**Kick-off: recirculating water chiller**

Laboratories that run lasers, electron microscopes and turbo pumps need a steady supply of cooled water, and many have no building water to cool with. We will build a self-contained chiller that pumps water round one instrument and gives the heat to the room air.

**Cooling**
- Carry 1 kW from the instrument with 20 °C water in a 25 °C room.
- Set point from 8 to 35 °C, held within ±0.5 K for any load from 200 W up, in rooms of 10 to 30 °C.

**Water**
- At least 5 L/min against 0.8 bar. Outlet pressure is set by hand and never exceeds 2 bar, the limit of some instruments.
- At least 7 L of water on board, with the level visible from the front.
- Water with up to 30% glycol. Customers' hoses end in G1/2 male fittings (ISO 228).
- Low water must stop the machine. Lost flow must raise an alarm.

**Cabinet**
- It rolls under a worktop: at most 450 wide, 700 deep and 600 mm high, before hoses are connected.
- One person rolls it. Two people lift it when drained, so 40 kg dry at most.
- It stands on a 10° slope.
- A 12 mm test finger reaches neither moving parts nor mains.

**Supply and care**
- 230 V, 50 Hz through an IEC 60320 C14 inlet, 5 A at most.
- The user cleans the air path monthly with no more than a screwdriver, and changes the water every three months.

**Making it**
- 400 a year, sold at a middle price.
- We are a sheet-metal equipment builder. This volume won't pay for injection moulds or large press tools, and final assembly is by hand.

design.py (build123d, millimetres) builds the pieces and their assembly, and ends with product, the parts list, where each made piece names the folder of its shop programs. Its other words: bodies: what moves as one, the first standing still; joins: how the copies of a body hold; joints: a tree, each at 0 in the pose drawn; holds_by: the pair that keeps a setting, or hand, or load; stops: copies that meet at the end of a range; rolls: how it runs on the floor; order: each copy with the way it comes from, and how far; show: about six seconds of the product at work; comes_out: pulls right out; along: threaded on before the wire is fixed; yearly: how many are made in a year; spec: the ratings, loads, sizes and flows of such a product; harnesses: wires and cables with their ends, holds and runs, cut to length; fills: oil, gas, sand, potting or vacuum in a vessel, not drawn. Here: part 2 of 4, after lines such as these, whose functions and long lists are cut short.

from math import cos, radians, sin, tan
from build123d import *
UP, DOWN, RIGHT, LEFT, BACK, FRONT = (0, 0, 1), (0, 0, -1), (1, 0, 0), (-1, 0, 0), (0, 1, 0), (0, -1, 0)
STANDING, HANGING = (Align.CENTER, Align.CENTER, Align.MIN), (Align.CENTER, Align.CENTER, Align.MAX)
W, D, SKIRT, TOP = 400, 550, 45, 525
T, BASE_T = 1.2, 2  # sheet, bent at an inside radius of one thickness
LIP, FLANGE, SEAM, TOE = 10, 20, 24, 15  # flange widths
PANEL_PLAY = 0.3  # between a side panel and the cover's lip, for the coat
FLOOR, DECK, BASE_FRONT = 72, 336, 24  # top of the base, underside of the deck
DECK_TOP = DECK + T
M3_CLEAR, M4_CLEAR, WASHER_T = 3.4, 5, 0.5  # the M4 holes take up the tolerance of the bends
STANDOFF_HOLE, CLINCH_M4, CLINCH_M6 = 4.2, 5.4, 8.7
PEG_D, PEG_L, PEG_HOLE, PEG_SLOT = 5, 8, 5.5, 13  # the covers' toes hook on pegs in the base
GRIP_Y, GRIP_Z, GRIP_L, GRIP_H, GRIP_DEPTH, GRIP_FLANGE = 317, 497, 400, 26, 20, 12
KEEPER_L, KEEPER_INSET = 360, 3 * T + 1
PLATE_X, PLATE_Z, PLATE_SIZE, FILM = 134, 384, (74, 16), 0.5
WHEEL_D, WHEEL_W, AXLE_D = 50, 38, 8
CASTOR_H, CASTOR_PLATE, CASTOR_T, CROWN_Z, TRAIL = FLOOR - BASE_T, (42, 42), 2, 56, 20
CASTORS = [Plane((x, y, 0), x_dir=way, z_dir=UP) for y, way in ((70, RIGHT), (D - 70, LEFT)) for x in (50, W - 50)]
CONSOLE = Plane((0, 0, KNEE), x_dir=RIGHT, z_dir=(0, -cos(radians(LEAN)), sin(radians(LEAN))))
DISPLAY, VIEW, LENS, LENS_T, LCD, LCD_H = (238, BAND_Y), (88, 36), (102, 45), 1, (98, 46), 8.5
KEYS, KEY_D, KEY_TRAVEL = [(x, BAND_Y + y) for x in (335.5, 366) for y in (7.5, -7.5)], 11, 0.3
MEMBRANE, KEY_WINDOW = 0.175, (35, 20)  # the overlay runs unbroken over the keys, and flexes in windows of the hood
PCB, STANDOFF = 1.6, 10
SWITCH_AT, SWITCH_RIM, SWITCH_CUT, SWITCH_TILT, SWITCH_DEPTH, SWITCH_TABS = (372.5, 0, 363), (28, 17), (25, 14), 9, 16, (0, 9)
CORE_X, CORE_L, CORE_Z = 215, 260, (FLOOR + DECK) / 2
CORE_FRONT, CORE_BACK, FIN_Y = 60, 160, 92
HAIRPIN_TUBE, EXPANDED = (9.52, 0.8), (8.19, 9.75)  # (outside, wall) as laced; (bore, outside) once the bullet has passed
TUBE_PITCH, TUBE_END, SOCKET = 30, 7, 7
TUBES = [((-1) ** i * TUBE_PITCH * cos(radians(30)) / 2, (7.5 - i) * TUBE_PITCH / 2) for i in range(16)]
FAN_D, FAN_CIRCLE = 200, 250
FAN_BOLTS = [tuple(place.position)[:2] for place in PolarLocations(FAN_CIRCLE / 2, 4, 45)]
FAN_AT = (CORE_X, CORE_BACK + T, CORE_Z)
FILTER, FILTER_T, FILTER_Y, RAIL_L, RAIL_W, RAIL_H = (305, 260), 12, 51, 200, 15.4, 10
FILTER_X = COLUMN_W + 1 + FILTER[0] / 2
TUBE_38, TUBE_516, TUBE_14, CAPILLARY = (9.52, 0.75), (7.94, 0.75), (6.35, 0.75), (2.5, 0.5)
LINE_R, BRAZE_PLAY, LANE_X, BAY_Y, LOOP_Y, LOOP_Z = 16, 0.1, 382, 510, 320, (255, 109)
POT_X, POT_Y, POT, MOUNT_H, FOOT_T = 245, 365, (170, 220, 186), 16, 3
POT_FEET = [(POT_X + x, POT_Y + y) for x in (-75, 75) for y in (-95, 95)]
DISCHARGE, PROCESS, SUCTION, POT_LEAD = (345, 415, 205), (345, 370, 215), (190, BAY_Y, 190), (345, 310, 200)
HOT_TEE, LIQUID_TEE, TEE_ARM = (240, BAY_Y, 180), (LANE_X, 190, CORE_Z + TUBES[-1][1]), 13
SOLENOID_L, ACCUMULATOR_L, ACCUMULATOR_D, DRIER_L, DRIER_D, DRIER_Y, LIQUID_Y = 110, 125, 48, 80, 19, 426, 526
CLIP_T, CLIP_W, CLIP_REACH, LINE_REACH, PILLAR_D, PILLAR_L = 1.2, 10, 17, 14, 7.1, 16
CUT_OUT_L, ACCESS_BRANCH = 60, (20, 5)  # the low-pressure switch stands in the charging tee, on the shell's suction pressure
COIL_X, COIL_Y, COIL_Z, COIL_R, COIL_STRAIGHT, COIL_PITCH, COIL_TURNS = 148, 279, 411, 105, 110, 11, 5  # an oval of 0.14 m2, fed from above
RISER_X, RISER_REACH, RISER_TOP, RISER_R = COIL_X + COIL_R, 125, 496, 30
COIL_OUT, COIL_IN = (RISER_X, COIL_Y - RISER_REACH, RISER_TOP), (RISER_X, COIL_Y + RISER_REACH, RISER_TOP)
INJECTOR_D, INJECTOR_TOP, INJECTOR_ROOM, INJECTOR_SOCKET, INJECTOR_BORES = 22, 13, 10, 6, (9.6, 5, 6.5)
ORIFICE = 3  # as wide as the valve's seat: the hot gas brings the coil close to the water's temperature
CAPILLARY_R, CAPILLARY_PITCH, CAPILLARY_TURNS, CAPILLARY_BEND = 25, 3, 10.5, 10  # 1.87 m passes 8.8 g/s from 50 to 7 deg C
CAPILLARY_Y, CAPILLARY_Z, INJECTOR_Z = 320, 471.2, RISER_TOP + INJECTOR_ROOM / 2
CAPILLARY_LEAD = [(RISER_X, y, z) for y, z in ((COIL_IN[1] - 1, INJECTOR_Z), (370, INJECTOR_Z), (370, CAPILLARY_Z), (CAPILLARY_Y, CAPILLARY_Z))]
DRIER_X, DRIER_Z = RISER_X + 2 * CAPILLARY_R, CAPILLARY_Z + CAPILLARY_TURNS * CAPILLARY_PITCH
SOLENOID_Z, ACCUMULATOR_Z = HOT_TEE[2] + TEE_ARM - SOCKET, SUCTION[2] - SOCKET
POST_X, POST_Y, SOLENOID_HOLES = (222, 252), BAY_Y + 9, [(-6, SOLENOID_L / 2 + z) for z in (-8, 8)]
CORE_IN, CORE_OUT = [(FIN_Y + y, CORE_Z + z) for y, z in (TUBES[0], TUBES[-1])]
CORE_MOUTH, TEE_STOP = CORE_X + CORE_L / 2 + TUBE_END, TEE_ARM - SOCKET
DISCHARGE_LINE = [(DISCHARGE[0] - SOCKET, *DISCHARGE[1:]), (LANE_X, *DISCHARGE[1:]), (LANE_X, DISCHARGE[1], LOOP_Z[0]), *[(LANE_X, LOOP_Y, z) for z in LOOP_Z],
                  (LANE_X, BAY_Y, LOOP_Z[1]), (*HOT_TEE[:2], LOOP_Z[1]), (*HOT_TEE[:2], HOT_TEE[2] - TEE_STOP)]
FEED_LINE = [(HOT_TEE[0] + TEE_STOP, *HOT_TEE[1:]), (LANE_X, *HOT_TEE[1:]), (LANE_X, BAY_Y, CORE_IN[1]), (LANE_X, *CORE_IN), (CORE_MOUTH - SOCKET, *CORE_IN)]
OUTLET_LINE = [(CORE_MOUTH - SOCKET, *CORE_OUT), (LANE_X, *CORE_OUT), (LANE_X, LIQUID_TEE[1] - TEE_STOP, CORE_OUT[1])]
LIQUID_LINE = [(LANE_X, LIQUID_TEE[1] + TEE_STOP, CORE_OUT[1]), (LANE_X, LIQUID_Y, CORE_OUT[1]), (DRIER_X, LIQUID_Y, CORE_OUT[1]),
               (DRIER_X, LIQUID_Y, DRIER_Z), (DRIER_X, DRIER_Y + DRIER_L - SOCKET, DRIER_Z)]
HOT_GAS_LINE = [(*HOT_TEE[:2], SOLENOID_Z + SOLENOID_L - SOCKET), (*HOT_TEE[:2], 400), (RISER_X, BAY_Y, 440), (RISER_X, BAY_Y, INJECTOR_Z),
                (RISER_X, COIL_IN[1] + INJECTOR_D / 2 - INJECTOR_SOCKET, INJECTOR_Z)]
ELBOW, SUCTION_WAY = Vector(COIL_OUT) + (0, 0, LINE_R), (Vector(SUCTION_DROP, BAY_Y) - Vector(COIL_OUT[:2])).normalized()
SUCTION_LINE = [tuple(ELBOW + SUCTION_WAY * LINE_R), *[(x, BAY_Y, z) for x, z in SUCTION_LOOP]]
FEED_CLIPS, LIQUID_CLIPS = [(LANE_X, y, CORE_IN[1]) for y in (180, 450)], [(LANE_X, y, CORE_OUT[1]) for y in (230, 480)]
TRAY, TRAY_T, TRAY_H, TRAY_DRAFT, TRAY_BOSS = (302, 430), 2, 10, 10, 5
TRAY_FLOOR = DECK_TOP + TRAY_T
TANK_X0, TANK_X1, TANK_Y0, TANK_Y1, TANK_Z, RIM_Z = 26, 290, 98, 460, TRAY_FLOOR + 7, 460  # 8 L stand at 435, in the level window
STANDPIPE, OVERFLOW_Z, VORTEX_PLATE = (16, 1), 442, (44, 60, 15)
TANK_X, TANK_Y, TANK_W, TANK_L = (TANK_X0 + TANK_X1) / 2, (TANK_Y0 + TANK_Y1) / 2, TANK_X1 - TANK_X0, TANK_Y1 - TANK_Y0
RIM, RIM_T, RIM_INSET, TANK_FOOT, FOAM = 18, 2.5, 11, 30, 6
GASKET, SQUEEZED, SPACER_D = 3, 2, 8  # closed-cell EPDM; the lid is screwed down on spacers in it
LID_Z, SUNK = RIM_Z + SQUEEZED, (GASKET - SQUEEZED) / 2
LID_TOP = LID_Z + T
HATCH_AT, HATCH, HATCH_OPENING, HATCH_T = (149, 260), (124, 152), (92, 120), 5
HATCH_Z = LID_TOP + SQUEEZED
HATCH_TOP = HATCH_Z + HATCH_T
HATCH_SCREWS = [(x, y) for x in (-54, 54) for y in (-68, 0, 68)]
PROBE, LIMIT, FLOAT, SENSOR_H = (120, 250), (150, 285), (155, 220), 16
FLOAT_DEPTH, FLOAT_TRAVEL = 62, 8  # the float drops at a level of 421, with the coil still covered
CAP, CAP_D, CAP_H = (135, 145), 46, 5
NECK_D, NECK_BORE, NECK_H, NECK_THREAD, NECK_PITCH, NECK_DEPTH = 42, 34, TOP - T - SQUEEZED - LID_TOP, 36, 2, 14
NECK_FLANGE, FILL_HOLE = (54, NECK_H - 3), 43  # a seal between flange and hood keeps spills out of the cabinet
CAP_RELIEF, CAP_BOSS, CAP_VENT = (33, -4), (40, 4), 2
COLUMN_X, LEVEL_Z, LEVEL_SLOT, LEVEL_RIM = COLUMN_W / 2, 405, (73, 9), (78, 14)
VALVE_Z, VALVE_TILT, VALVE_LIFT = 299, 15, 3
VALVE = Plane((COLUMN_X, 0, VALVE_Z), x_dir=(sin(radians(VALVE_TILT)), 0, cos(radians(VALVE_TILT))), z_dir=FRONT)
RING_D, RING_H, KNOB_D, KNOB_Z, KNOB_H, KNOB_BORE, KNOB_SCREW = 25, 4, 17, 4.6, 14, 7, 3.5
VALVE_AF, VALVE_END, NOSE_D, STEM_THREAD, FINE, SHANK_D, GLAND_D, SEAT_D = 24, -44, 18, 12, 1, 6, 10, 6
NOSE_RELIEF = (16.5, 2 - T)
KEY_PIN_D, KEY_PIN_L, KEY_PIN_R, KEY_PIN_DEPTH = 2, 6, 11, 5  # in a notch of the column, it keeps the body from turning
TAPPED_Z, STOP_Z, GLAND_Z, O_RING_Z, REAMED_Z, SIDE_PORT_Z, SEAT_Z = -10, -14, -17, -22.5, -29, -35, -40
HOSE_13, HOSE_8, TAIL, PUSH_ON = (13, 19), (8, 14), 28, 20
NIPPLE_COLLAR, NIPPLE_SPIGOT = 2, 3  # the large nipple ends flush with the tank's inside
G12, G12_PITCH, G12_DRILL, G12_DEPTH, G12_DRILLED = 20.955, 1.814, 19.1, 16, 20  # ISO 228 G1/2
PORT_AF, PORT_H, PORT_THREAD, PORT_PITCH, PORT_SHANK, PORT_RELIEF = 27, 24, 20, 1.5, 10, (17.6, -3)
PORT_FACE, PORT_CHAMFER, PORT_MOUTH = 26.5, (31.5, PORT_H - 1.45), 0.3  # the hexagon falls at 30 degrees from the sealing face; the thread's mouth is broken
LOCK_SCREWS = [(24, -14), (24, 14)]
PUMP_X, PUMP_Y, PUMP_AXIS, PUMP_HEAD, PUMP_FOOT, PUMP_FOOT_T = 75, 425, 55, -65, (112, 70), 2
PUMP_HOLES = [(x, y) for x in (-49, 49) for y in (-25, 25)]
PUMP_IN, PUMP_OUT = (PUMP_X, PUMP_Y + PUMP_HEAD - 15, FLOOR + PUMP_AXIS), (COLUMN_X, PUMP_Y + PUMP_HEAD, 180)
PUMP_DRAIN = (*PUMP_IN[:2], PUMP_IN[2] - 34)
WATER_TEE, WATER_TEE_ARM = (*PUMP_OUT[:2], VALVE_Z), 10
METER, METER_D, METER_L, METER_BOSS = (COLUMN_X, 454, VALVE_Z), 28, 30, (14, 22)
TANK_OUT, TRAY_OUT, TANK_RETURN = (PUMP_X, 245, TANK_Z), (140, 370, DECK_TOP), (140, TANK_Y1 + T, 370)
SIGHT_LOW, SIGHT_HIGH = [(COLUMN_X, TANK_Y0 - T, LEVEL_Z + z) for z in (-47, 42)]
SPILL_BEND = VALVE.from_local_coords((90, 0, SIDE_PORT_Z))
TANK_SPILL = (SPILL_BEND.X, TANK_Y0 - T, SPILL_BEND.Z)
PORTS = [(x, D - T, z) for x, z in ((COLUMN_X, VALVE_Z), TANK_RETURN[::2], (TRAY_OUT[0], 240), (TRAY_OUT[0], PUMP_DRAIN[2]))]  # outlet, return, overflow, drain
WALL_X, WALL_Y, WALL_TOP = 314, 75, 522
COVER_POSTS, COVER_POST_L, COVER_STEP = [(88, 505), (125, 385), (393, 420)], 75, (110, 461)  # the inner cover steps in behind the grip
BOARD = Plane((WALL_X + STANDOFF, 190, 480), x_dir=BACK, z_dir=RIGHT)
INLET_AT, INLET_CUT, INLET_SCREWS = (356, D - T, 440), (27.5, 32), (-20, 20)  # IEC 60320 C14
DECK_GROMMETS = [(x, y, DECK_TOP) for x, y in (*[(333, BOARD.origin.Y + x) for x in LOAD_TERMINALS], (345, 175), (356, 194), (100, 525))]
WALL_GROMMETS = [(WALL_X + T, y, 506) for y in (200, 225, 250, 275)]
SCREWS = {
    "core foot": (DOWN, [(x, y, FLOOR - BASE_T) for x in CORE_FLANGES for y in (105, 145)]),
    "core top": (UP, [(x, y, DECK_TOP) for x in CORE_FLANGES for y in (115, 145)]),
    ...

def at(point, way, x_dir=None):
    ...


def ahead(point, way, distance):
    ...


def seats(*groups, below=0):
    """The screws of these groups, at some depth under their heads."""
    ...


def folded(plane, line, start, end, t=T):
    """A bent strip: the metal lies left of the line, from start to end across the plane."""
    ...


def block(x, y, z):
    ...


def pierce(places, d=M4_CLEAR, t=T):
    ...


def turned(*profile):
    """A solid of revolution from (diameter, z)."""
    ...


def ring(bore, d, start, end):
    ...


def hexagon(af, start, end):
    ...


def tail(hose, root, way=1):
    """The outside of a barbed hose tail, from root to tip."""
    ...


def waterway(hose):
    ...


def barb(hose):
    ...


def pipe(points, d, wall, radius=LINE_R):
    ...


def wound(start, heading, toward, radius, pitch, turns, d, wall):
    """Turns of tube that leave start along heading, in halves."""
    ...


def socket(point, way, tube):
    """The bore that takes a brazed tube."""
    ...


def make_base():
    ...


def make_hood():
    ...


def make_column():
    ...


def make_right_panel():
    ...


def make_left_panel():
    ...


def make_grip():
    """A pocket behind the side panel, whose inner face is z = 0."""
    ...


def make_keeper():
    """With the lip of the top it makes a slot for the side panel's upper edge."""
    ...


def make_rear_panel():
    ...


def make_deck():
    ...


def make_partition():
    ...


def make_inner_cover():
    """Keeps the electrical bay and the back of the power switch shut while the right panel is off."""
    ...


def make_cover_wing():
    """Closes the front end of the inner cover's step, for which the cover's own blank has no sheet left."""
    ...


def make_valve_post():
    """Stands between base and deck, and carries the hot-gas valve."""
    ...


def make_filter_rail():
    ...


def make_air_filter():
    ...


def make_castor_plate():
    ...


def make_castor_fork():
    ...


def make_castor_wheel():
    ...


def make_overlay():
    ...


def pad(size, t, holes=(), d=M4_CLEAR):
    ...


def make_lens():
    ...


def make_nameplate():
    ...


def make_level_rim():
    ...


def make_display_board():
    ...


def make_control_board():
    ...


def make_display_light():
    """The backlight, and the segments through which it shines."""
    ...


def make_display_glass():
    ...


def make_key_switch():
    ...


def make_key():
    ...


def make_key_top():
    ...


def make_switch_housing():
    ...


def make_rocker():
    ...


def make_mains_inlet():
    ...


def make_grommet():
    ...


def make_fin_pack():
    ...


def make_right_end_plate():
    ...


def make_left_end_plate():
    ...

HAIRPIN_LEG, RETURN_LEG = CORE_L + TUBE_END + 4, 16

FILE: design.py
def u_tube(leg, d, wall):
    with BuildPart() as tube:
        with BuildLine(Plane.XZ):
            Line((0, 0), (0, leg))
            ThreePointArc((0, leg), (TUBE_PITCH / 2, leg + TUBE_PITCH / 2), (TUBE_PITCH, leg))
            Line((TUBE_PITCH, leg), (TUBE_PITCH, 0))
        with BuildSketch():
            Circle(d / 2)
            Circle(d / 2 - wall, mode=Mode.SUBTRACT)
        sweep()
    return tube.part


def make_hairpin():
    """As expanded in the fins and end plates."""
    legs, end = [(0, 0), (TUBE_PITCH, 0)], HAIRPIN_LEG - 2
    with BuildPart() as hairpin:
        add(u_tube(HAIRPIN_LEG, *HAIRPIN_TUBE))
        with Locations(*legs):
            Cylinder(EXPANDED[1] / 2, end, align=STANDING)
            Cylinder(EXPANDED[0] / 2, end, align=STANDING, mode=Mode.SUBTRACT)
    return hairpin.part


def make_return_bend():
    return u_tube(RETURN_LEG, *TUBE_516)


def make_shroud():
    with BuildPart() as shroud:
        with BuildSketch(Plane.XZ.offset(-CORE_BACK)), Locations((CORE_X, CORE_Z)):
            RectangleRounded(CORE_L + 2 * FLANGE, DECK - FLOOR - 2, 2)
            Circle(FAN_D / 2 + 3, mode=Mode.SUBTRACT)
        extrude(amount=-T)
        pierce(seats("shroud"))
        pierce(seats("fan", below=3), CLINCH_M4)
    return shroud.part


def make_fan_guard():
    """The stator in its wire basket; z runs with the air from the shroud."""
    rim, eye = FAN_D / 2 + 7, FAN_CIRCLE / 2
    with BuildPart() as guard:
        with BuildSketch(Plane.XZ.rotated((0, 0, 45)), Plane.XZ.rotated((0, 0, -45))):
            Polygon((0, 40), (rim - 1.5, 40), (rim - 1.5, 0), (eye, 0), (eye, 3), (rim + 1.5, 3), (rim + 1.5, 43), (0, 43), align=None)
            mirror(about=Plane.YZ)
        extrude(amount=2.5, both=True)
        with BuildSketch(Plane.XZ), Locations(*[(r, 41.5) for r in range(50, 105, 9)], *[(rim, z) for z in range(7, 40, 8)]):
            Circle(1)
        revolve(axis=Axis.Z)
        add(turned((0, 5), (12, 5), (12, 36), (84, 36), (84, 60), (70, 68), (0, 68)))
        with Locations(*FAN_BOLTS):
            Cylinder(6, 3, align=STANDING)
            Hole(M4_CLEAR / 2)
    return guard.part


def make_fan_rotor():
    with BuildPart() as rotor:
        with PolarLocations(66, 5), Locations((0, 0, 8)):
            Box(72, 64, 1.2, rotation=(-32, 0, 0))
        Cylinder(FAN_D / 2, 80, mode=Mode.INTERSECT)
        add(turned((0, -18), (74, -18), (88, -12), (88, 35.5), (12.1, 35.5), (12.1, 4.9), (0, 4.9)))
    return rotor.part


# ---------------------------------------------------------------- refrigerant circuit

def make_compressor():
    foot = FLOOR + MOUNT_H
    with BuildPart() as compressor:
        with BuildSketch(Plane.XY.offset(foot + FOOT_T)), Locations((POT_X, POT_Y)):
            SlotOverall(POT[1], POT[0], rotation=90)
        extrude(amount=POT[2])
        fillet(compressor.edges().group_by(Axis.Z)[-1], 55)
        fillet(compressor.edges().group_by(Axis.Z)[0], 30)
        with BuildSketch(Plane.XY.offset(foot)), Locations((POT_X, POT_Y)):
            RectangleRounded(180, 220, 15)
        extrude(amount=FOOT_T)
        pierce([(x, y, foot + FOOT_T) for x, y in POT_FEET], 16, FOOT_T)
        with Locations(ahead(POT_LEAD, LEFT, 10)):  # cover over terminals, start relay and overload protector
            Box(50, 60, 60, align=HANGING)
        for mouth, tube in ((DISCHARGE, TUBE_516), (PROCESS, TUBE_14)):
            add(pipe([ahead(mouth, LEFT, 25), mouth], tube[0] + 2, 1.75))
            socket(mouth, RIGHT, tube)
        add(pipe([(SUCTION[0], POT_Y + 70, 160), (*SUCTION[:2], 160), SUCTION], TUBE_38[0] + 2, 1.75))
        socket(SUCTION, UP, TUBE_38)
    return compressor.part


def make_mount():
    top = MOUNT_H + FOOT_T
    return turned((9, 0), (30, 0), (28, MOUNT_H), (16, MOUNT_H), (16, top), (20, top), (17, top + 5), (9, top + 5))


def make_mount_sleeve():
    return ring(6.4, 9, 0, MOUNT_H + FOOT_T + 5)


def make_copper_tee():
    """5/16 below and at the branch, 1/4 above."""
    with BuildPart() as tee:
        for d, mode in ((10, Mode.ADD), (5, Mode.SUBTRACT)):
            Cylinder(d / 2, 2 * TEE_ARM, mode=mode)
            with Locations(at((0, 0, 0), RIGHT)):
                Cylinder(d / 2 - 0.1, TEE_ARM, align=STANDING, mode=mode)
        for way, tube in ((DOWN, TUBE_516), (RIGHT, TUBE_516), (UP, TUBE_14)):
            socket(ahead((0, 0, 0), way, TEE_ARM), way, tube)
    return tee.part


def make_elbow():
    reach = LINE_R + SOCKET
    with BuildPart() as elbow:
        add(pipe([(0, 0, -reach), (0, 0, 0), (reach, 0, 0)], 11.2, 1.6))
        socket((0, 0, -reach), DOWN, TUBE_38)
        socket((reach, 0, 0), RIGHT, TUBE_38)
    return elbow.part


def make_solenoid_valve():
    middle = SOLENOID_L / 2
    with BuildPart() as valve:
        add(turned((0, 0), (TUBE_14[0], 0), (TUBE_14[0], middle), (8, middle), (8, SOLENOID_L), (0, SOLENOID_L)))
        with Locations((0, 0, middle)):
            Box(20, 18, 28)
        add(at((10, 0, middle), RIGHT) * turned((0, 0), (12, 0), (12, 5), (32, 5), (32, 45), (0, 45)))
        Hole(2.4)
        socket((0, 0, SOLENOID_L), UP, TUBE_14)
        pierce([at((x, 9, z), BACK) for x, z in SOLENOID_HOLES], 4, 8)
    return valve.part


def make_accumulator():
    """Holds the liquid that leaves the condenser while the hot-gas valve is open."""
    top, d = ACCUMULATOR_L, ACCUMULATOR_D
    with BuildPart() as shell:
        add(turned((8, 0), (TUBE_38[0], 0), (TUBE_38[0], 16), (d, 28), (d, top - 24), (11.2, top - 12), (11.2, top), (8, top), (8, top - 12), (d - 2, top - 25), (d - 2, 29), (8, 17)))
        add(ring(8, TUBE_38[0], 0, top - 33))  # standpipe
        pierce([at((TUBE_38[0] / 2, 0, 22), RIGHT)], 1)  # oil return
        add(ring(0, d, top - 27, top - 26))  # baffle
        pierce([Pos(0, 0, top - 26) * place for place in PolarLocations(d / 3, 4)], 8, 1)
        socket((0, 0, top), UP, TUBE_38)
    return shell.part


def make_drier():
    with BuildPart() as drier:
        add(turned((2, 0), (5, 0), (5, 8), (DRIER_D, 18), (DRIER_D, DRIER_L - 18), (8, DRIER_L - 9), (8, DRIER_L), (5, DRIER_L), (5, 16), (2, 12)))
        socket((0, 0, 0), DOWN, CAPILLARY)
        socket((0, 0, DRIER_L), UP, TUBE_14)
    return drier.part


def make_clip(d, reach, seat):
    """A P-clip round z, whose tab lies on the plane x = seat."""
    with BuildPart() as clip:
        Cylinder(d / 2 + CLIP_T, CLIP_W)
        add(block((seat - 2 * CLIP_T, seat), (0, reach + 6), (-CLIP_W / 2, CLIP_W / 2)))
        Hole(d / 2 - 0.1)
        pierce([at((seat, reach, 0), RIGHT)], t=2 * CLIP_T)
    return clip.part


def make_pressure_switch(tube):
    return turned((4, 0), (tube[0], 0), (tube[0], 28), (20, 30), (20, 42), (16, 44), (16, CUT_OUT_L), (0, CUT_OUT_L), (0, 28), (4, 28))


def make_charging_valve():
    with BuildPart() as valve:
        add(turned((4, 0), (TUBE_14[0], 0), (TUBE_14[0], 28), (11.1, 28), (11.1, 36), (14, 36), (14, 46), (0, 46), (0, 28), (4, 28)))  # 7/16-20 UNF, capped
        add(hexagon(12, 28, 33))
        along, stop = ACCESS_BRANCH
        mouth = (stop + SOCKET, 0, along)
        add(at(mouth, LEFT) * ring(0, 8, 0, stop + SOCKET - 2.2))
        pierce([at(mouth, RIGHT)], 3, stop + SOCKET)
        socket(mouth, RIGHT, TUBE_14)
    return valve.part


def make_discharge_line():
    return pipe(DISCHARGE_LINE, *TUBE_516)


def make_feed_line():
    return pipe(FEED_LINE, *TUBE_516)


def make_outlet_line():
    return pipe(OUTLET_LINE, *TUBE_516)


def make_liquid_line():
    return pipe(LIQUID_LINE, *TUBE_14)


def make_hot_gas_line():
    return pipe(HOT_GAS_LINE, *TUBE_14)


def make_suction_line():
    return pipe(SUCTION_LINE, *TUBE_38)


def make_suction_sleeve():
    return pipe([(*COIL_OUT[:2], LID_TOP + FOAM), ELBOW, *SUCTION_LINE[1:-1], ahead(SUCTION_LINE[-1], UP, SOCKET)], TUBE_38[0] + 2 * FOAM, FOAM)


def make_accumulator_lagging():
    top, d, stub = ACCUMULATOR_L, ACCUMULATOR_D, TUBE_38[0] + 2
    with BuildPart() as lagging:
        add(Pos(*SUCTION[:2], ACCUMULATOR_Z) * turned((stub, SOCKET), (26, SOCKET), (d + 2 * FOAM, 24), (d + 2 * FOAM, top - 20), (24, top), (stub, top), (stub, top - 12),
                                                      (d, top - 24), (d, 28), (stub, 16)))
        add(pipe([(SUCTION[0], POT_Y + 105, 160), (*SUCTION[:2], 160), SUCTION], stub + 2 * FOAM, FOAM))
    return lagging.part


def make_injector_lagging():
    low, d = LID_TOP + FOAM - RISER_TOP, INJECTOR_D + 2 * FOAM
    with BuildPart() as lagging:
        add(turned((TUBE_38[0], low), (d, low), (d, INJECTOR_TOP + FOAM), (0, INJECTOR_TOP + FOAM), (0, INJECTOR_TOP), (INJECTOR_D, INJECTOR_TOP),
                   (INJECTOR_D, -INJECTOR_SOCKET), (TUBE_38[0], -INJECTOR_SOCKET)))
        for way, tube in ((BACK, CAPILLARY), (FRONT, TUBE_14)):
            pierce([at((0, 0, INJECTOR_ROOM / 2), way)], tube[0], d)
    return lagging.part


def make_capillary():
    with BuildPart() as capillary:
        add(pipe(CAPILLARY_LEAD, *CAPILLARY, CAPILLARY_BEND))
        add(wound(CAPILLARY_LEAD[-1], FRONT, RIGHT, CAPILLARY_R, CAPILLARY_PITCH, CAPILLARY_TURNS, *CAPILLARY))
        add(pipe([(DRIER_X, CAPILLARY_Y, DRIER_Z), (DRIER_X, DRIER_Y + SOCKET, DRIER_Z)], *CAPILLARY))
    return capillary.part


def make_capillary_tie():
    """Pulls the turns hard together; they are drawn as wound, the lowest through the origin."""
    high = int(CAPILLARY_TURNS) * CAPILLARY_PITCH
    with BuildPart() as tie:
        with BuildSketch(Plane.XZ), Locations((0, high / 2)):
            SlotCenterToCenter(high, CAPILLARY[0] + 2, rotation=90)
            SlotCenterToCenter(high, CAPILLARY[0], rotation=90, mode=Mode.SUBTRACT)
        extrude(amount=1.25, both=True)
        with Locations((3.5, 0, high / 2)):
            Box(4, 4.5, 4.5)
    return tie.part


def make_evaporator():
    front, low = COIL_Y - COIL_STRAIGHT / 2, COIL_Z - COIL_TURNS * COIL_PITCH
    with BuildPart() as coil:
        add(pipe([COIL_IN, (*COIL_IN[:2], COIL_Z), (RISER_X, front, COIL_Z)], *TUBE_38, RISER_R))
        bow = wound((COIL_R, -COIL_STRAIGHT / 2, 0), FRONT, LEFT, COIL_R, COIL_PITCH, 0.5, *TUBE_38)
        straight = pipe([(-COIL_R, end * COIL_STRAIGHT / 2, -COIL_PITCH / 2) for end in (-1, 1)], *TUBE_38)
        with Locations(*[Pos(COIL_X, COIL_Y, COIL_Z - i * COIL_PITCH / 2) * Rot(0, 0, 180 * i) for i in range(2 * COIL_TURNS)]):
            add([*bow, straight])
        add(pipe([(RISER_X, front, low), (*COIL_OUT[:2], low), COIL_OUT], *TUBE_38, RISER_R))
    return coil.part


def make_coil_stay():
    """Hangs from the lid along the inside of the turns."""
    return folded(Plane.XZ, [(0, COIL_Z - COIL_TURNS * COIL_PITCH - 4 - LID_Z), (0, 0), (-FLANGE, 0)], -TOE, TOE)


def make_injector():
    """Leads the capillary, and the hot gas through an orifice, into the evaporator."""
    coil_socket, bore, gas_socket = INJECTOR_BORES
    side, stop = at((0, 0, INJECTOR_ROOM / 2), BACK), INJECTOR_D / 2 - INJECTOR_SOCKET
    with BuildPart() as injector:
        add(turned((coil_socket, -INJECTOR_SOCKET), (INJECTOR_D, -INJECTOR_SOCKET), (INJECTOR_D, INJECTOR_TOP), (0, INJECTOR_TOP), (0, INJECTOR_ROOM),
                   (bore, INJECTOR_ROOM), (bore, 0), (coil_socket, 0)))
        add(side * turned((0, 0), (ORIFICE, 0), (ORIFICE, stop - 0.3 * (gas_socket - ORIFICE)), (gas_socket, stop), (gas_socket, INJECTOR_D), (0, INJECTOR_D)), mode=Mode.SUBTRACT)
        pierce([side], CAPILLARY[0] + BRAZE_PLAY, INJECTOR_D)
    return injector.part


# ---------------------------------------------------------------- tank

TRAY_BOSSES = [(TANK_OUT[:2], 30), *[(point[:2], 14) for point in SCREWS["core top"][1][:2]]]  # round the suction hose, and over two screws


def tray_body(wall):
    """The tray as a solid, less this much wall."""
    inset = wall * tan(radians(45 - TRAY_DRAFT / 2))
    with BuildPart() as body:
        with BuildSketch(Plane.XY.offset(DECK_TOP + wall)), Locations((TANK_X, TANK_Y)):
            RectangleRounded(TRAY[0] - 2 * inset, TRAY[1] - 2 * inset, LIP - inset)
        extrude(amount=TRAY_H, taper=-TRAY_DRAFT)
        for point, d in TRAY_BOSSES:
            top = d - TRAY_T + wall
            with Locations((*point, DECK_TOP + wall)):
                Cone((top + TRAY_BOSS) / 2, top / 2, TRAY_BOSS, align=STANDING, mode=Mode.SUBTRACT)
        fillet(body.edges().group_by(Axis.Z)[0], TRAY_T + 1 - wall)
    return body.part


def make_drip_tray():
    with BuildPart() as tray:
        add(tray_body(0))
        add(tray_body(TRAY_T), mode=Mode.SUBTRACT)
        pierce([(*TANK_OUT[:2], TRAY_FLOOR + TRAY_BOSS)], HOSE_13[1] + 1, TRAY_T)
        pierce([at(TRAY_OUT, DOWN)], waterway(HOSE_13), TRAY_T)
        pierce(seats("tank", below=T), t=TRAY_T)
    return tray.part


def make_tray_spigot():
    return turned((waterway(HOSE_13), 0), (28, 0), (28, 2), (HOSE_13[0], 2), *tail(HOSE_13, 0)[1:], (waterway(HOSE_13), TAIL))


def make_tank_shell():
    under = RIM_Z - RIM_T
    with BuildPart() as shell:
        add(folded(Plane.XZ, [(TANK_X0, under), (TANK_X0, TANK_Z), (TANK_X1, TANK_Z), (TANK_X1, under)], TANK_Y0, TANK_Y1))
        pierce([at(TANK_OUT, DOWN)], HOSE_13[0] + 0.2)
        pierce([(*TRAY_OUT[:2], TANK_Z + T)], STANDPIPE[0] + 0.2)
    return shell.part


def make_standpipe():
    """The overflow, which ends over the tray's outlet."""
    return ring(STANDPIPE[0] - 2 * STANDPIPE[1], STANDPIPE[0], TANK_Z - 3, OVERFLOW_Z)


def make_vortex_plate():
    x, y, high = VORTEX_PLATE
    return folded(Plane.YZ, [(y / 2, 0), (y / 2, high), (-y / 2, high), (-y / 2, 0)], -x / 2, x / 2)


def tank_end():
    """The front wall, with its foot."""
    with BuildPart() as end:
        add(folded(Plane.YZ, [(TANK_Y0 - TANK_FOOT, TRAY_FLOOR), (TANK_Y0, TRAY_FLOOR), (TANK_Y0, RIM_Z - RIM_T)], TANK_X0, TANK_X1))
        pierce(seats("tank")[:2])
    return end.part


def make_tank_front():
    with BuildPart() as end:
        add(tank_end())
        pierce([at(point, FRONT) for point in (SIGHT_LOW, SIGHT_HIGH, TANK_SPILL)], HOSE_8[0] + 0.2)
    return end.part


def make_tank_back():
    with BuildPart() as end:
        add(tank_end().mirror(Plane.XZ.offset(-TANK_Y)))
        pierce([at(TANK_RETURN, BACK)], HOSE_13[0] + 0.2)
    return end.part


def lid_blank(z, t, hole, centre, window):
    with BuildPart() as blank:
        with BuildSketch(Plane.XY.offset(z)):
            with Locations((TANK_X, TANK_Y)):
                RectangleRounded(TANK_W + 2 * RIM, TANK_L + 2 * RIM, 3)
            with Locations(centre):
                RectangleRounded(*window, 3, mode=Mode.SUBTRACT)
        extrude(amount=t)
        pierce(seats("lid sides", "lid ends"), hole, LID_TOP - z)
    return blank.part


def make_tank_rim(hole=4):
    """One flat frame, so that the gasket's seat has no joint."""
    return lid_blank(RIM_Z - RIM_T, RIM_T, hole, (TANK_X, TANK_Y), (TANK_W - 2 * T - 2, TANK_L - 2))


def hatch_seats(z):
    return [Pos(*HATCH_AT, z) * Pos(*point) for point in HATCH_SCREWS]


def make_tank_lid():
    with BuildPart() as lid:
        add(lid_blank(LID_Z, T, M4_CLEAR, HATCH_AT, HATCH_OPENING))
        pierce([(*CAP, LID_TOP)], NECK_BORE)
        pierce(hatch_seats(LID_TOP), CLINCH_M4)
        pierce([(*COIL_IN[:2], LID_TOP), (*COIL_OUT[:2], LID_TOP)], 9.7)
    return lid.part


def make_lid_gasket():
    return lid_blank(RIM_Z - SUNK, GASKET, SPACER_D, (TANK_X, TANK_Y), (TANK_W, TANK_L))


def make_hatch():
    """Lifts out with the three sensors, and lets a hand into the tank."""
    with BuildPart() as hatch:
        add(Pos(*HATCH_AT, HATCH_Z) * pad(HATCH, HATCH_T, HATCH_SCREWS))
        pierce([(*point, HATCH_TOP) for point in (PROBE, LIMIT, FLOAT)], 10.5, HATCH_T)
    return hatch.part


def make_hatch_gasket():
    with BuildPart() as gasket:
        add(pad(HATCH, GASKET, HATCH_SCREWS, SPACER_D))
        add(pad(HATCH_OPENING, GASKET), mode=Mode.SUBTRACT)
    return gasket.part


def make_lid_spacer():
    return ring(4.3, SPACER_D, 0, SQUEEZED)


FOAM_H = 115
FOAM_Z = RIM_Z - RIM_T - FOAM_H / 2


def make_floor_foam():
    with BuildPart() as foam:
        add(Pos(TANK_X, TANK_Y, TANK_Z - FOAM) * pad((TANK_W, TANK_L), FOAM))
        for point, d in TRAY_BOSSES:
            pierce([(*point, TANK_Z)], d + FOAM, FOAM)
        pierce([(*TRAY_OUT[:2], TANK_Z)], STANDPIPE[0] + 4, FOAM)
    return foam.part


def make_lid_foam():
    """The slits by which it goes round neck and risers are left out."""
    with BuildPart() as foam:
        add(Pos(TANK_X, TANK_Y, LID_TOP) * pad((TANK_W + 2 * FOAM, TANK_L + 2 * FOAM), FOAM))
        add(Pos(*HATCH_AT, LID_TOP) * pad((HATCH[0] + 2, HATCH[1] + 2), FOAM), mode=Mode.SUBTRACT)
        for point, d in ((CAP, NECK_D), (COIL_IN[:2], 10), (COIL_OUT[:2], 10)):
            pierce([(*point, LID_TOP + FOAM)], d, FOAM)
    return foam.part


def make_side_foam():
    return pad((TANK_L + 2 * T, FOAM_H), FOAM)


def make_front_foam():
    return pad((TANK_W + 2 * FOAM, FOAM_H), FOAM, [(x - TANK_X, z - FOAM_Z) for x, _, z in (SIGHT_LOW, SIGHT_HIGH, TANK_SPILL)], HOSE_8[1])


def make_back_foam():
    return pad((TANK_W + 2 * FOAM, FOAM_H), FOAM, [(TANK_X - TANK_RETURN[0], TANK_RETURN[2] - FOAM_Z)], HOSE_13[1])


def make_fill_neck():
    with BuildPart() as neck:
        add(ring(NECK_BORE, NECK_D, 0, NECK_H))
        add(ring(NECK_BORE, *NECK_FLANGE, NECK_H))
        pierce([(0, 0, NECK_H)], NECK_THREAD, NECK_DEPTH + 2)
    return neck.part


def make_neck_seal():
    return ring(FILL_HOLE, NECK_FLANGE[0], 0, GASKET)


def make_fill_cap():
    """Knurled, with a vent through the middle; its boss reaches through the hood and seats on the neck."""
    (root, neck), d, top = CAP_RELIEF, NECK_THREAD, CAP_BOSS[1] + CAP_H
    return turned((CAP_VENT, -NECK_DEPTH), (root, -NECK_DEPTH), (d, 1.5 - NECK_DEPTH), (d, neck), (root, neck), (root, 0), (CAP_BOSS[0], 0), CAP_BOSS,
                  (CAP_D, CAP_BOSS[1]), (CAP_D, top - 0.5), (CAP_D - 1, top), (CAP_VENT, top))


def nipple(hose, spigot):
    with BuildPart() as part:
        add(barb(hose))
        add(ring(waterway(hose), hose[0] + 2 * NIPPLE_COLLAR, 0, NIPPLE_COLLAR))
        add(ring(waterway(hose), hose[0], -spigot, 0))
    return part.part


def make_large_nipple():
    return nipple(HOSE_13, T)


def make_small_nipple():
    return nipple(HOSE_8, NIPPLE_SPIGOT)


def make_probe():
    with BuildPart() as probe:
        add(turned((0, -100), (6, -100), (6, -10), (10, -10), (10, 0), (7, 0), (7, SENSOR_H), (0, SENSOR_H)))
        add(hexagon(14, 0, 6))
    return probe.part


def make_float_stem():
    stop = 24 + FLOAT_TRAVEL - FLOAT_DEPTH
    with BuildPart() as stem:
        add(turned((0, -FLOAT_DEPTH - 2), (14, -FLOAT_DEPTH - 2), (14, -FLOAT_DEPTH), (8, -FLOAT_DEPTH), (8, stop), (12, stop), (12, 0), (10, 0), (10, SENSOR_H), (0, SENSOR_H)))
        add(hexagon(14, -4, 0))
    return stem.part


def make_float():
    return ring(8.4, 24, 0, 24)


def make_sensor_seal():
    """Squeezed from 1.2 to 1."""
    return ring(10.1, 15, -0.1, 1.1)


def nut(d, af, height):
    with BuildPart() as part:
        add(hexagon(af, 0, height))
        Hole(d / 2)
    return part.part


def make_sensor_nut():
    return nut(10, 14, 3)


# ---------------------------------------------------------------- valve, ports, pump and hoses

def make_valve_body():
    core = STEM_THREAD - FINE
    with BuildPart() as body:
        add(hexagon(VALVE_AF, VALVE_END, -T))
        add(turned((0, -T), (NOSE_RELIEF[0], -T), NOSE_RELIEF, (NOSE_D, NOSE_RELIEF[1]), (NOSE_D, RING_H - 0.6), (NOSE_D - 1.2, RING_H), (0, RING_H)))
        add(at((0, 0, VALVE_END), DOWN) * barb(HOSE_8))
        for d, floor in ((STEM_THREAD, TAPPED_Z), (GLAND_D, REAMED_Z), (GLAND_D - 0.2, SEAT_Z), (SEAT_D, VALVE_END)):
            pierce([(0, 0, RING_H)], d, RING_H - floor)
        add(turned((0, GLAND_Z - 0.3 * core), (core, GLAND_Z), (core, 0), (0, 0)), mode=Mode.SUBTRACT)  # its cone leads the O-ring in
        pierce([at((VALVE_AF / 2, 0, SIDE_PORT_Z), RIGHT)], HOSE_8[0] + BRAZE_PLAY, VALVE_AF / 2)
        pierce([at((VALVE_AF / 2, 0, STOP_Z), RIGHT)], 3, VALVE_AF / 2)
        pierce([(0, KEY_PIN_R, -T)], KEY_PIN_D, KEY_PIN_DEPTH)
    return body.part


NEEDLE_D, LAND_D, GROOVE_D, LAND_Z, THREAD_Z, STEM_END = 7, GLAND_D - 0.1, 7.5, STOP_Z - 1.5 - VALVE_LIFT, (-6, 2), KNOB_Z + KNOB_BORE
NEEDLE = [(SEAT_D - 2, SEAT_Z - 2), (NEEDLE_D, SEAT_Z + 1), (NEEDLE_D, LAND_Z - 8), (LAND_D - 1, LAND_Z - 8), (LAND_D, LAND_Z - 7)]
SHANK = [(STEM_THREAD, THREAD_Z[1] - 0.6), (STEM_THREAD - 1.2, THREAD_Z[1]), (SHANK_D - 0.05, THREAD_Z[1]), (SHANK_D - 0.05, STEM_END - 0.5), (SHANK_D - 1, STEM_END)]


def make_valve_stem():
    groove = [(LAND_D, O_RING_Z - 1), (GROOVE_D, O_RING_Z - 1), (GROOVE_D, O_RING_Z + 1), (LAND_D, O_RING_Z + 1)]
    neck = [(LAND_D, LAND_Z), (NEEDLE_D, LAND_Z), (NEEDLE_D, THREAD_Z[0]), (STEM_THREAD, THREAD_Z[0])]
    return turned((0, NEEDLE[0][1]), *NEEDLE, *groove, *neck, *SHANK, (0, STEM_END))


def make_ring_nut():
    return turned((NOSE_D, 0), (RING_D, 0), (RING_D, RING_H - 1), (RING_D - 2, RING_H), (NOSE_D, RING_H))


def make_knob():
    with BuildPart() as knob:
        Cylinder(KNOB_D / 2, KNOB_H, align=STANDING)
        chamfer(knob.edges().sort_by(Axis.Z)[-1], 1)
        pierce([(0, 0, KNOB_BORE)], SHANK_D, KNOB_BORE)
        pierce([at((0, 0, KNOB_SCREW), RIGHT)], 3, KNOB_D)  # set screw
    return knob.part


def make_port(hose=HOSE_13):
    d = PORT_THREAD
    with BuildPart() as port:
        add(hexagon(PORT_AF, 0, PORT_H))
        add(turned((0, 0), (PORT_CHAMFER[0], 0), PORT_CHAMFER, (PORT_FACE, PORT_H), (0, PORT_H)), mode=Mode.INTERSECT)
        add(turned((0, -PORT_SHANK), (d - 2, -PORT_SHANK), (d, 1 - PORT_SHANK), (d, PORT_RELIEF[1]), PORT_RELIEF, (PORT_RELIEF[0], 0), (0, 0)))
        add(at((0, 0, -PORT_SHANK), DOWN) * barb(hose))
        pierce([(0, 0, PORT_H)], G12, G12_DEPTH)
        chamfer(port.faces().sort_by(Axis.Z)[-1].inner_wires()[0].edges(), PORT_MOUTH)
        pierce([(0, 0, PORT_H)], G12_DRILL, G12_DRILLED)
        Hole(waterway(hose) / 2)
    return port.part


def make_drain_port():
    return make_port(HOSE_8)


def make_port_lock():
    """Centres a port by its hexagon, and takes the torque of the fitting."""
    with BuildPart() as lock:
        with BuildSketch(), Locations((5.5, 0)):
            RectangleRounded(51, 42, 4)
        extrude(amount=BASE_T)
        add(hexagon(PORT_AF + 0.3, 0, BASE_T), mode=Mode.SUBTRACT)
        pierce([(*point, BASE_T) for point in LOCK_SCREWS], 4.5, BASE_T)
    return lock.part


def make_port_nut():
    return nut(PORT_THREAD, PORT_AF, 7)


def make_drain_plug():
    with BuildPart() as plug:
        add(turned((0, -14), (G12 - 2, -14), (G12, -13), (G12, 0), (26, 0), (26, 4), (0, 4)))
        add(hexagon(10, -3.5, 4), mode=Mode.SUBTRACT)
    return plug.part


def make_plug_seal():
    return ring(21, 26, 0, 1.5)


def make_pump():
    axis = at((0, PUMP_HEAD, PUMP_AXIS), BACK)
    outlet = (COLUMN_X - PUMP_X, PUMP_HEAD, PUMP_OUT[2] - FLOOR)
    with BuildPart() as pump:
        add(pad(PUMP_FOOT, PUMP_FOOT_T, PUMP_HOLES))
        Box(50, 60, 25, align=STANDING)
        add(axis * turned((0, -15), (80, -15), (90, -10), (90, 15), (70, 15), (70, 30), (84, 30), (84, 140), (70, 148), (0, 148)))
        with Locations(outlet):
            Cylinder(9, outlet[2] - PUMP_AXIS, align=HANGING)
            add(barb(HOSE_13))
        add(at((0, PUMP_HEAD - 15, PUMP_AXIS), FRONT) * barb(HOSE_13))
        add(axis * turned((0, -15), (10, -15), (10, -7), (78, -7), (78, 7), (0, 7)), mode=Mode.SUBTRACT)
        pierce([outlet], waterway(HOSE_13), outlet[2] - PUMP_AXIS)
        drain = at((0, PUMP_HEAD - 15, PUMP_DRAIN[2] - FLOOR), FRONT)
        add(drain * barb(HOSE_8))
        pierce([drain], waterway(HOSE_8), 10)
    return pump.part


def make_water_tee():
    with BuildPart() as tee:
        Box(18, 2 * WATER_TEE_ARM, 2 * WATER_TEE_ARM)
        for way, hose in ((BACK, HOSE_13), (DOWN, HOSE_13), (FRONT, HOSE_8)):
            place = at(ahead((0, 0, 0), way, WATER_TEE_ARM), way)
            add(place * barb(hose))
            pierce([place], waterway(hose), WATER_TEE_ARM)
        Box(12, 12, 12, mode=Mode.SUBTRACT)
    return tee.part


def make_flow_meter():
    with BuildPart() as meter:
        Cylinder(METER_D / 2, METER_L)
        add(at((0, 0, 0), RIGHT) * ring(0, METER_BOSS[0], 0, METER_BOSS[1]))
        add([at(ahead((0, 0, 0), way, METER_L / 2), way) * barb(HOSE_13) for way in (UP, DOWN)])
        Hole(waterway(HOSE_13) / 2)
    return meter.part


def make_meter_sleeve():
    with BuildPart() as sleeve:
        add(ring(METER_D, METER_D + 2 * FOAM, -83, 83))
        pierce([at((0, 0, 0), LEFT)], *METER_BOSS)
    return sleeve.part


def meter_tail(way):
    return ahead(METER, way, METER_L / 2), way


def tee_tail(way):
    return ahead(WATER_TEE, way, WATER_TEE_ARM), way


def port_tail(i):
    return ahead(PORTS[i], FRONT, PORT_SHANK), FRONT


# Each hose: size, bend radius, the tail where it starts (root, way), corners, the tail where it ends
SIDE_PORT = (tuple(VALVE.from_local_coords((VALVE_AF / 2, 0, SIDE_PORT_Z))), tuple(VALVE.x_dir))
HOSES = {
    "Suction hose": (HOSE_13, 60, (TANK_OUT, DOWN), [(*TANK_OUT[:2], PUMP_IN[2])], (PUMP_IN, FRONT)),
    "Pressure hose": (HOSE_13, 60, (PUMP_OUT, UP), [], tee_tail(DOWN)),
    "Meter hose": (HOSE_13, 60, tee_tail(BACK), [], meter_tail(FRONT)),
    "Outlet hose": (HOSE_13, 60, meter_tail(BACK), [], port_tail(0)),
    "Return hose": (HOSE_13, 60, port_tail(1), [], (TANK_RETURN, BACK)),
    "Overflow hose": (HOSE_13, 60, (TRAY_OUT, DOWN), [(*TRAY_OUT[:2], PORTS[2][2])], port_tail(2)),
    "Drain hose": (HOSE_8, 30, (PUMP_DRAIN, FRONT), [(x, 285, PUMP_DRAIN[2]) for x in (PUMP_X, PORTS[3][0])], port_tail(3)),
    "Bypass hose": (HOSE_8, 25, tee_tail(FRONT), [], ((COLUMN_X, -VALVE_END, VALVE_Z), BACK)),
    "Spill hose": (HOSE_8, 25, SIDE_PORT, [tuple(SPILL_BEND)], (TANK_SPILL, FRONT)),
    "Sight tube": (HOSE_8, 25, (SIGHT_LOW, FRONT), [(COLUMN_X, 9, SIGHT_LOW[2]), (COLUMN_X, 9, SIGHT_HIGH[2])], (SIGHT_HIGH, FRONT)),
}


def make_hose(name):
    (bore, d), radius, start, corners, end = HOSES[name]
    return pipe([ahead(*start, TAIL - PUSH_ON), *corners, ahead(*end, TAIL - PUSH_ON)], d, (d - bore) / 2, radius)


def make_hose_sleeve(name):
    """From clamp to clamp."""
    (_, d), radius, start, corners, end = HOSES[name]
    return pipe([ahead(*start, 22), *corners, ahead(*end, 22)], d + 2 * FOAM, FOAM, radius)


def make_hose_clamp(hose):
    """An ear clamp, drawn pinched into the hose."""
    with BuildPart() as clamp:
        add(ring(hose[1] - 0.6, hose[1] + 0.8, -3.5, 3.5))
        with Locations((hose[1] / 2 + 1.5, 0, 0)):
            Box(3, 4, 7)
    return clamp.part


def clamp_places(hose):
    return [at(ahead(root, way, 17), way) for size, _, start, _, end in HOSES.values() if size == hose for root, way in (start, end)]


# ---------------------------------------------------------------- fasteners

def pan_screw(d, length, head, height):
    with BuildPart() as screw:
        add(turned((0, -length), (0.78 * d, -length), (d, 0.12 * d - length), (d, 0), (head, 0), (head, 0.45 * height), (0.6 * head, height), (0, height)))
        with Locations((0, 0, height)), Locations(Rot(0, 0, 0), Rot(0, 0, 90)):
            Box(d, d / 5, height, mode=Mode.SUBTRACT)
    return screw.part


def make_screw():
    return pan_screw(4, 8, 8, 3.1)


def make_hatch_screw():
    return pan_screw(4, 10, 8, 3.1)


def make_board_screw():
    return pan_screw(3, 6, 5.6, 2.4)


def socket_screw(key, *profile):
    with BuildPart() as screw:
        add(turned(*profile))
        add(hexagon(key, profile[-1][1] - 0.6 * key, profile[-1][1]), mode=Mode.SUBTRACT)
    return screw.part


def make_stop_screw():
    return socket_screw(2.5, (0, -8), (3, -8), (3, 0), (5.5, 0), (5.5, 3), (0, 3))


def make_set_screw():
    return socket_screw(1.5, (0, -5), (2.3, -5), (3, -4.6), (3, 0), (0, 0))


def make_inlet_screw():
    return socket_screw(2, (0, -8), (3, -8), (3, -1.86), (6.72, 0), (0, 0))


def make_mount_bolt():
    return socket_screw(5, (0, -35), (6, -35), (6, 0), (10, 0), (10, 6), (0, 6))


def make_mount_washer():
    return ring(6.4, 18, 0, 1.6)


def clinch_nut(d, shank, body, height):
    return turned((d, -0.9), (shank, -0.9), (shank, 0), (body, 0), (body, height), (d, height))


def make_clinch_nut():
    return clinch_nut(4, CLINCH_M4, 7.9, 2)


def make_mount_nut():
    return clinch_nut(6, CLINCH_M6, 11, 4)


def make_standoff():
    return ring(3, STANDOFF_HOLE, 0, STANDOFF)


def make_cover_post():
    return nut(4, 7, COVER_POST_L)


def make_pillar():
    return ring(4, PILLAR_D, 0, PILLAR_L)


def make_peg():  # its head and undercut, which the sheet flows round, lie flush in the sheet
    return turned((0, 0), (PEG_D, 0), (PEG_D, PEG_L - 2), (PEG_D - 1.5, PEG_L), (0, PEG_L))


def make_key_pin():
    return ring(1.2, KEY_PIN_D, 0, KEY_PIN_L)


def make_stud():
    return ring(0, 4, 0, 10)


def make_weld_stud():
    return turned((0, 0), (5.5, 0), (5.5, 1), (4, 1), (4, 10), (0, 10))


def make_lock_washer():
    return ring(4.3, 8, 0, WASHER_T)


def make_mount_lock_washer():
    return ring(6.4, 11, 0, 0.7)


def make_lock_nut():
    with BuildPart() as part:
        add(nut(4, 7, 3.2))
        add(ring(4, 6.8, 3.2, 5))
    return part.part


def make_earth_nut():
    return nut(4, 7, 3.2)


def tube_place(i, x, way):
    """Where a U joins condenser tube i to the next."""
    (y, z), (next_y, next_z) = TUBES[i], TUBES[i + 1]
    return at((x, FIN_Y + y, CORE_Z + z), way, (0, next_y - y, next_z - z))


def placed(piece, places):
    return [place * piece for place in places]


if __name__ == "__main__":
    on_board = CONSOLE.offset(-STANDOFF)
    switch, fan, inlet = at(SWITCH_AT, FRONT, UP), at(FAN_AT, BACK, RIGHT), at(INLET_AT, BACK, UP)
    mount_top = FLOOR + MOUNT_H + FOOT_T + 5
    capillary = Pos(RISER_X + CAPILLARY_R, CAPILLARY_Y, CAPILLARY_Z)
    assembly = Compound(children=[
        make_base(),  # Base-1
        make_hood(),  # Hood-1
        make_column(),  # Column-1
        make_right_panel(),  # Right panel-1
        make_left_panel(),  # Left panel-1
        at((W - 2 * T - PANEL_PLAY, GRIP_Y, GRIP_Z), LEFT, BACK) * make_grip(),  # Grip-1
        at((2 * T + PANEL_PLAY, GRIP_Y, GRIP_Z), RIGHT, BACK) * make_grip(),  # Left grip-1
        Pos(W - KEEPER_INSET, GRIP_Y, TOP - T) * make_keeper(),  # Keeper-1

        at((KEEPER_INSET, GRIP_Y, TOP - T), UP, LEFT) * make_keeper(),  # Left keeper-1
        make_rear_panel(),  # Rear panel-1
        make_deck(),  # Deck-1
        make_partition(),  # Partition-1
        make_inner_cover(),  # Inner cover-1
        make_cover_wing(),  # Cover wing-1
        make_valve_post(),  # Valve post-1
        *placed(make_filter_rail(), [Pos(FILTER_X, FILTER_Y, FLOOR), at((FILTER_X, FILTER_Y, DECK), DOWN, RIGHT)]),  # Filter rail
        at((FILTER_X, FILTER_Y, FLOOR + T + FILTER[1] / 2), FRONT, RIGHT) * make_air_filter(),  # Air filter-1
        *placed(make_castor_plate(), CASTORS),  # Castor plate
        *placed(make_castor_fork(), CASTORS),  # Castor fork
        *placed(make_castor_wheel(), [castor * at((0, TRAIL, WHEEL_D / 2), RIGHT) for castor in CASTORS]),  # Castor wheel
        CONSOLE.location * make_overlay(),  # Overlay-1
        CONSOLE * Pos(*DISPLAY, MEMBRANE) * make_lens(),  # Lens-1
        at((PLATE_X, 0, PLATE_Z), FRONT, RIGHT) * make_nameplate(),  # Nameplate-1
        at((COLUMN_X, 0, LEVEL_Z), FRONT, UP) * make_level_rim(),  # Level rim-1
        on_board * Pos(0, 0, -PCB) * make_display_board(),  # Display board-1
        on_board * Pos(*DISPLAY) * make_display_light(),  # Display light-1
        on_board * Pos(*DISPLAY) * make_display_glass(),  # Display glass-1
        *placed(make_key_switch(), [on_board * Pos(*point) for point in KEYS]),  # Key switch
        *placed(make_key(), [on_board * Pos(*point) for point in KEYS]),  # Key
        *placed(make_key_top(), [CONSOLE * Pos(*point, MEMBRANE) for point in KEYS]),  # Key top
        switch * make_switch_housing(),  # Switch housing-1
        switch * Pos(0, 0, 1) * Rot(0, -SWITCH_TILT, 0) * make_rocker(),  # Rocker-1
        BOARD.location * make_control_board(),  # Control board-1
        inlet * make_mains_inlet(),  # Mains inlet-1
        *placed(make_grommet(), [*map(Pos, DECK_GROMMETS), *[at(point, RIGHT) for point in WALL_GROMMETS]]),  # Grommet
        at((CORE_X - CORE_L / 2 + T, FIN_Y, CORE_Z), RIGHT, BACK) * make_fin_pack(),  # Fin pack-1
        make_right_end_plate(),  # Right end plate-1
        make_left_end_plate(),  # Left end plate-1
        *placed(make_hairpin(), [tube_place(i, CORE_MOUTH, LEFT) for i in range(0, 16, 2)]),  # Hairpin
        *placed(make_return_bend(), [tube_place(i, CORE_MOUTH - SOCKET, RIGHT) for i in range(1, 15, 2)]),  # Return bend
        make_shroud(),  # Shroud-1
        fan * make_fan_guard(),  # Fan guard-1
        fan * make_fan_rotor(),  # Fan rotor-1
        make_compressor(),  # Compressor-1
        *placed(make_mount(), [Pos(x, y, FLOOR) for x, y in POT_FEET]),  # Mount
        *placed(make_mount_sleeve(), [Pos(x, y, FLOOR) for x, y in POT_FEET]),  # Mount sleeve
        *placed(make_mount_washer(), [Pos(x, y, mount_top) for x, y in POT_FEET]),  # Mount washer
        *placed(make_mount_lock_washer(), [Pos(x, y, mount_top + 1.6) for x, y in POT_FEET]),  # Mount lock washer
        *placed(make_mount_bolt(), [Pos(x, y, mount_top + 1.6 + 0.7) for x, y in POT_FEET]),  # Mount bolt
        *placed(make_mount_nut(), [at((x, y, FLOOR - BASE_T), DOWN) for x, y in POT_FEET]),  # Mount nut
        *placed(make_copper_tee(), [Pos(HOT_TEE), at(LIQUID_TEE, BACK, UP)]),  # Copper tee
        at(ELBOW, UP, SUCTION_WAY) * make_elbow(),  # Elbow-1
        Pos(*HOT_TEE[:2], SOLENOID_Z) * make_solenoid_valve(),  # Solenoid valve-1
        Pos(*SUCTION[:2], ACCUMULATOR_Z) * make_accumulator(),  # Accumulator-1
        at((DRIER_X, DRIER_Y, DRIER_Z), BACK) * make_drier(),  # Drier-1
        at((DRIER_X, DRIER_Y + DRIER_L / 2, DRIER_Z), BACK, RIGHT) * make_clip(DRIER_D, CLIP_REACH, WALL_X - DRIER_X),  # Drier clip-1
        *placed(make_clip(TUBE_516[0], LINE_REACH, DECK_TOP - PILLAR_L - CORE_IN[1]), [at(point, FRONT, UP) for point in FEED_CLIPS]),  # Feed clip
        *placed(make_clip(TUBE_14[0], LINE_REACH, CORE_OUT[1] - FLOOR + BASE_T - PILLAR_L), [at(point, BACK, DOWN) for point in LIQUID_CLIPS]),  # Liquid clip
        Pos(ahead(LIQUID_TEE, UP, TEE_STOP)) * make_pressure_switch(TUBE_516),  # Pressure switch-1
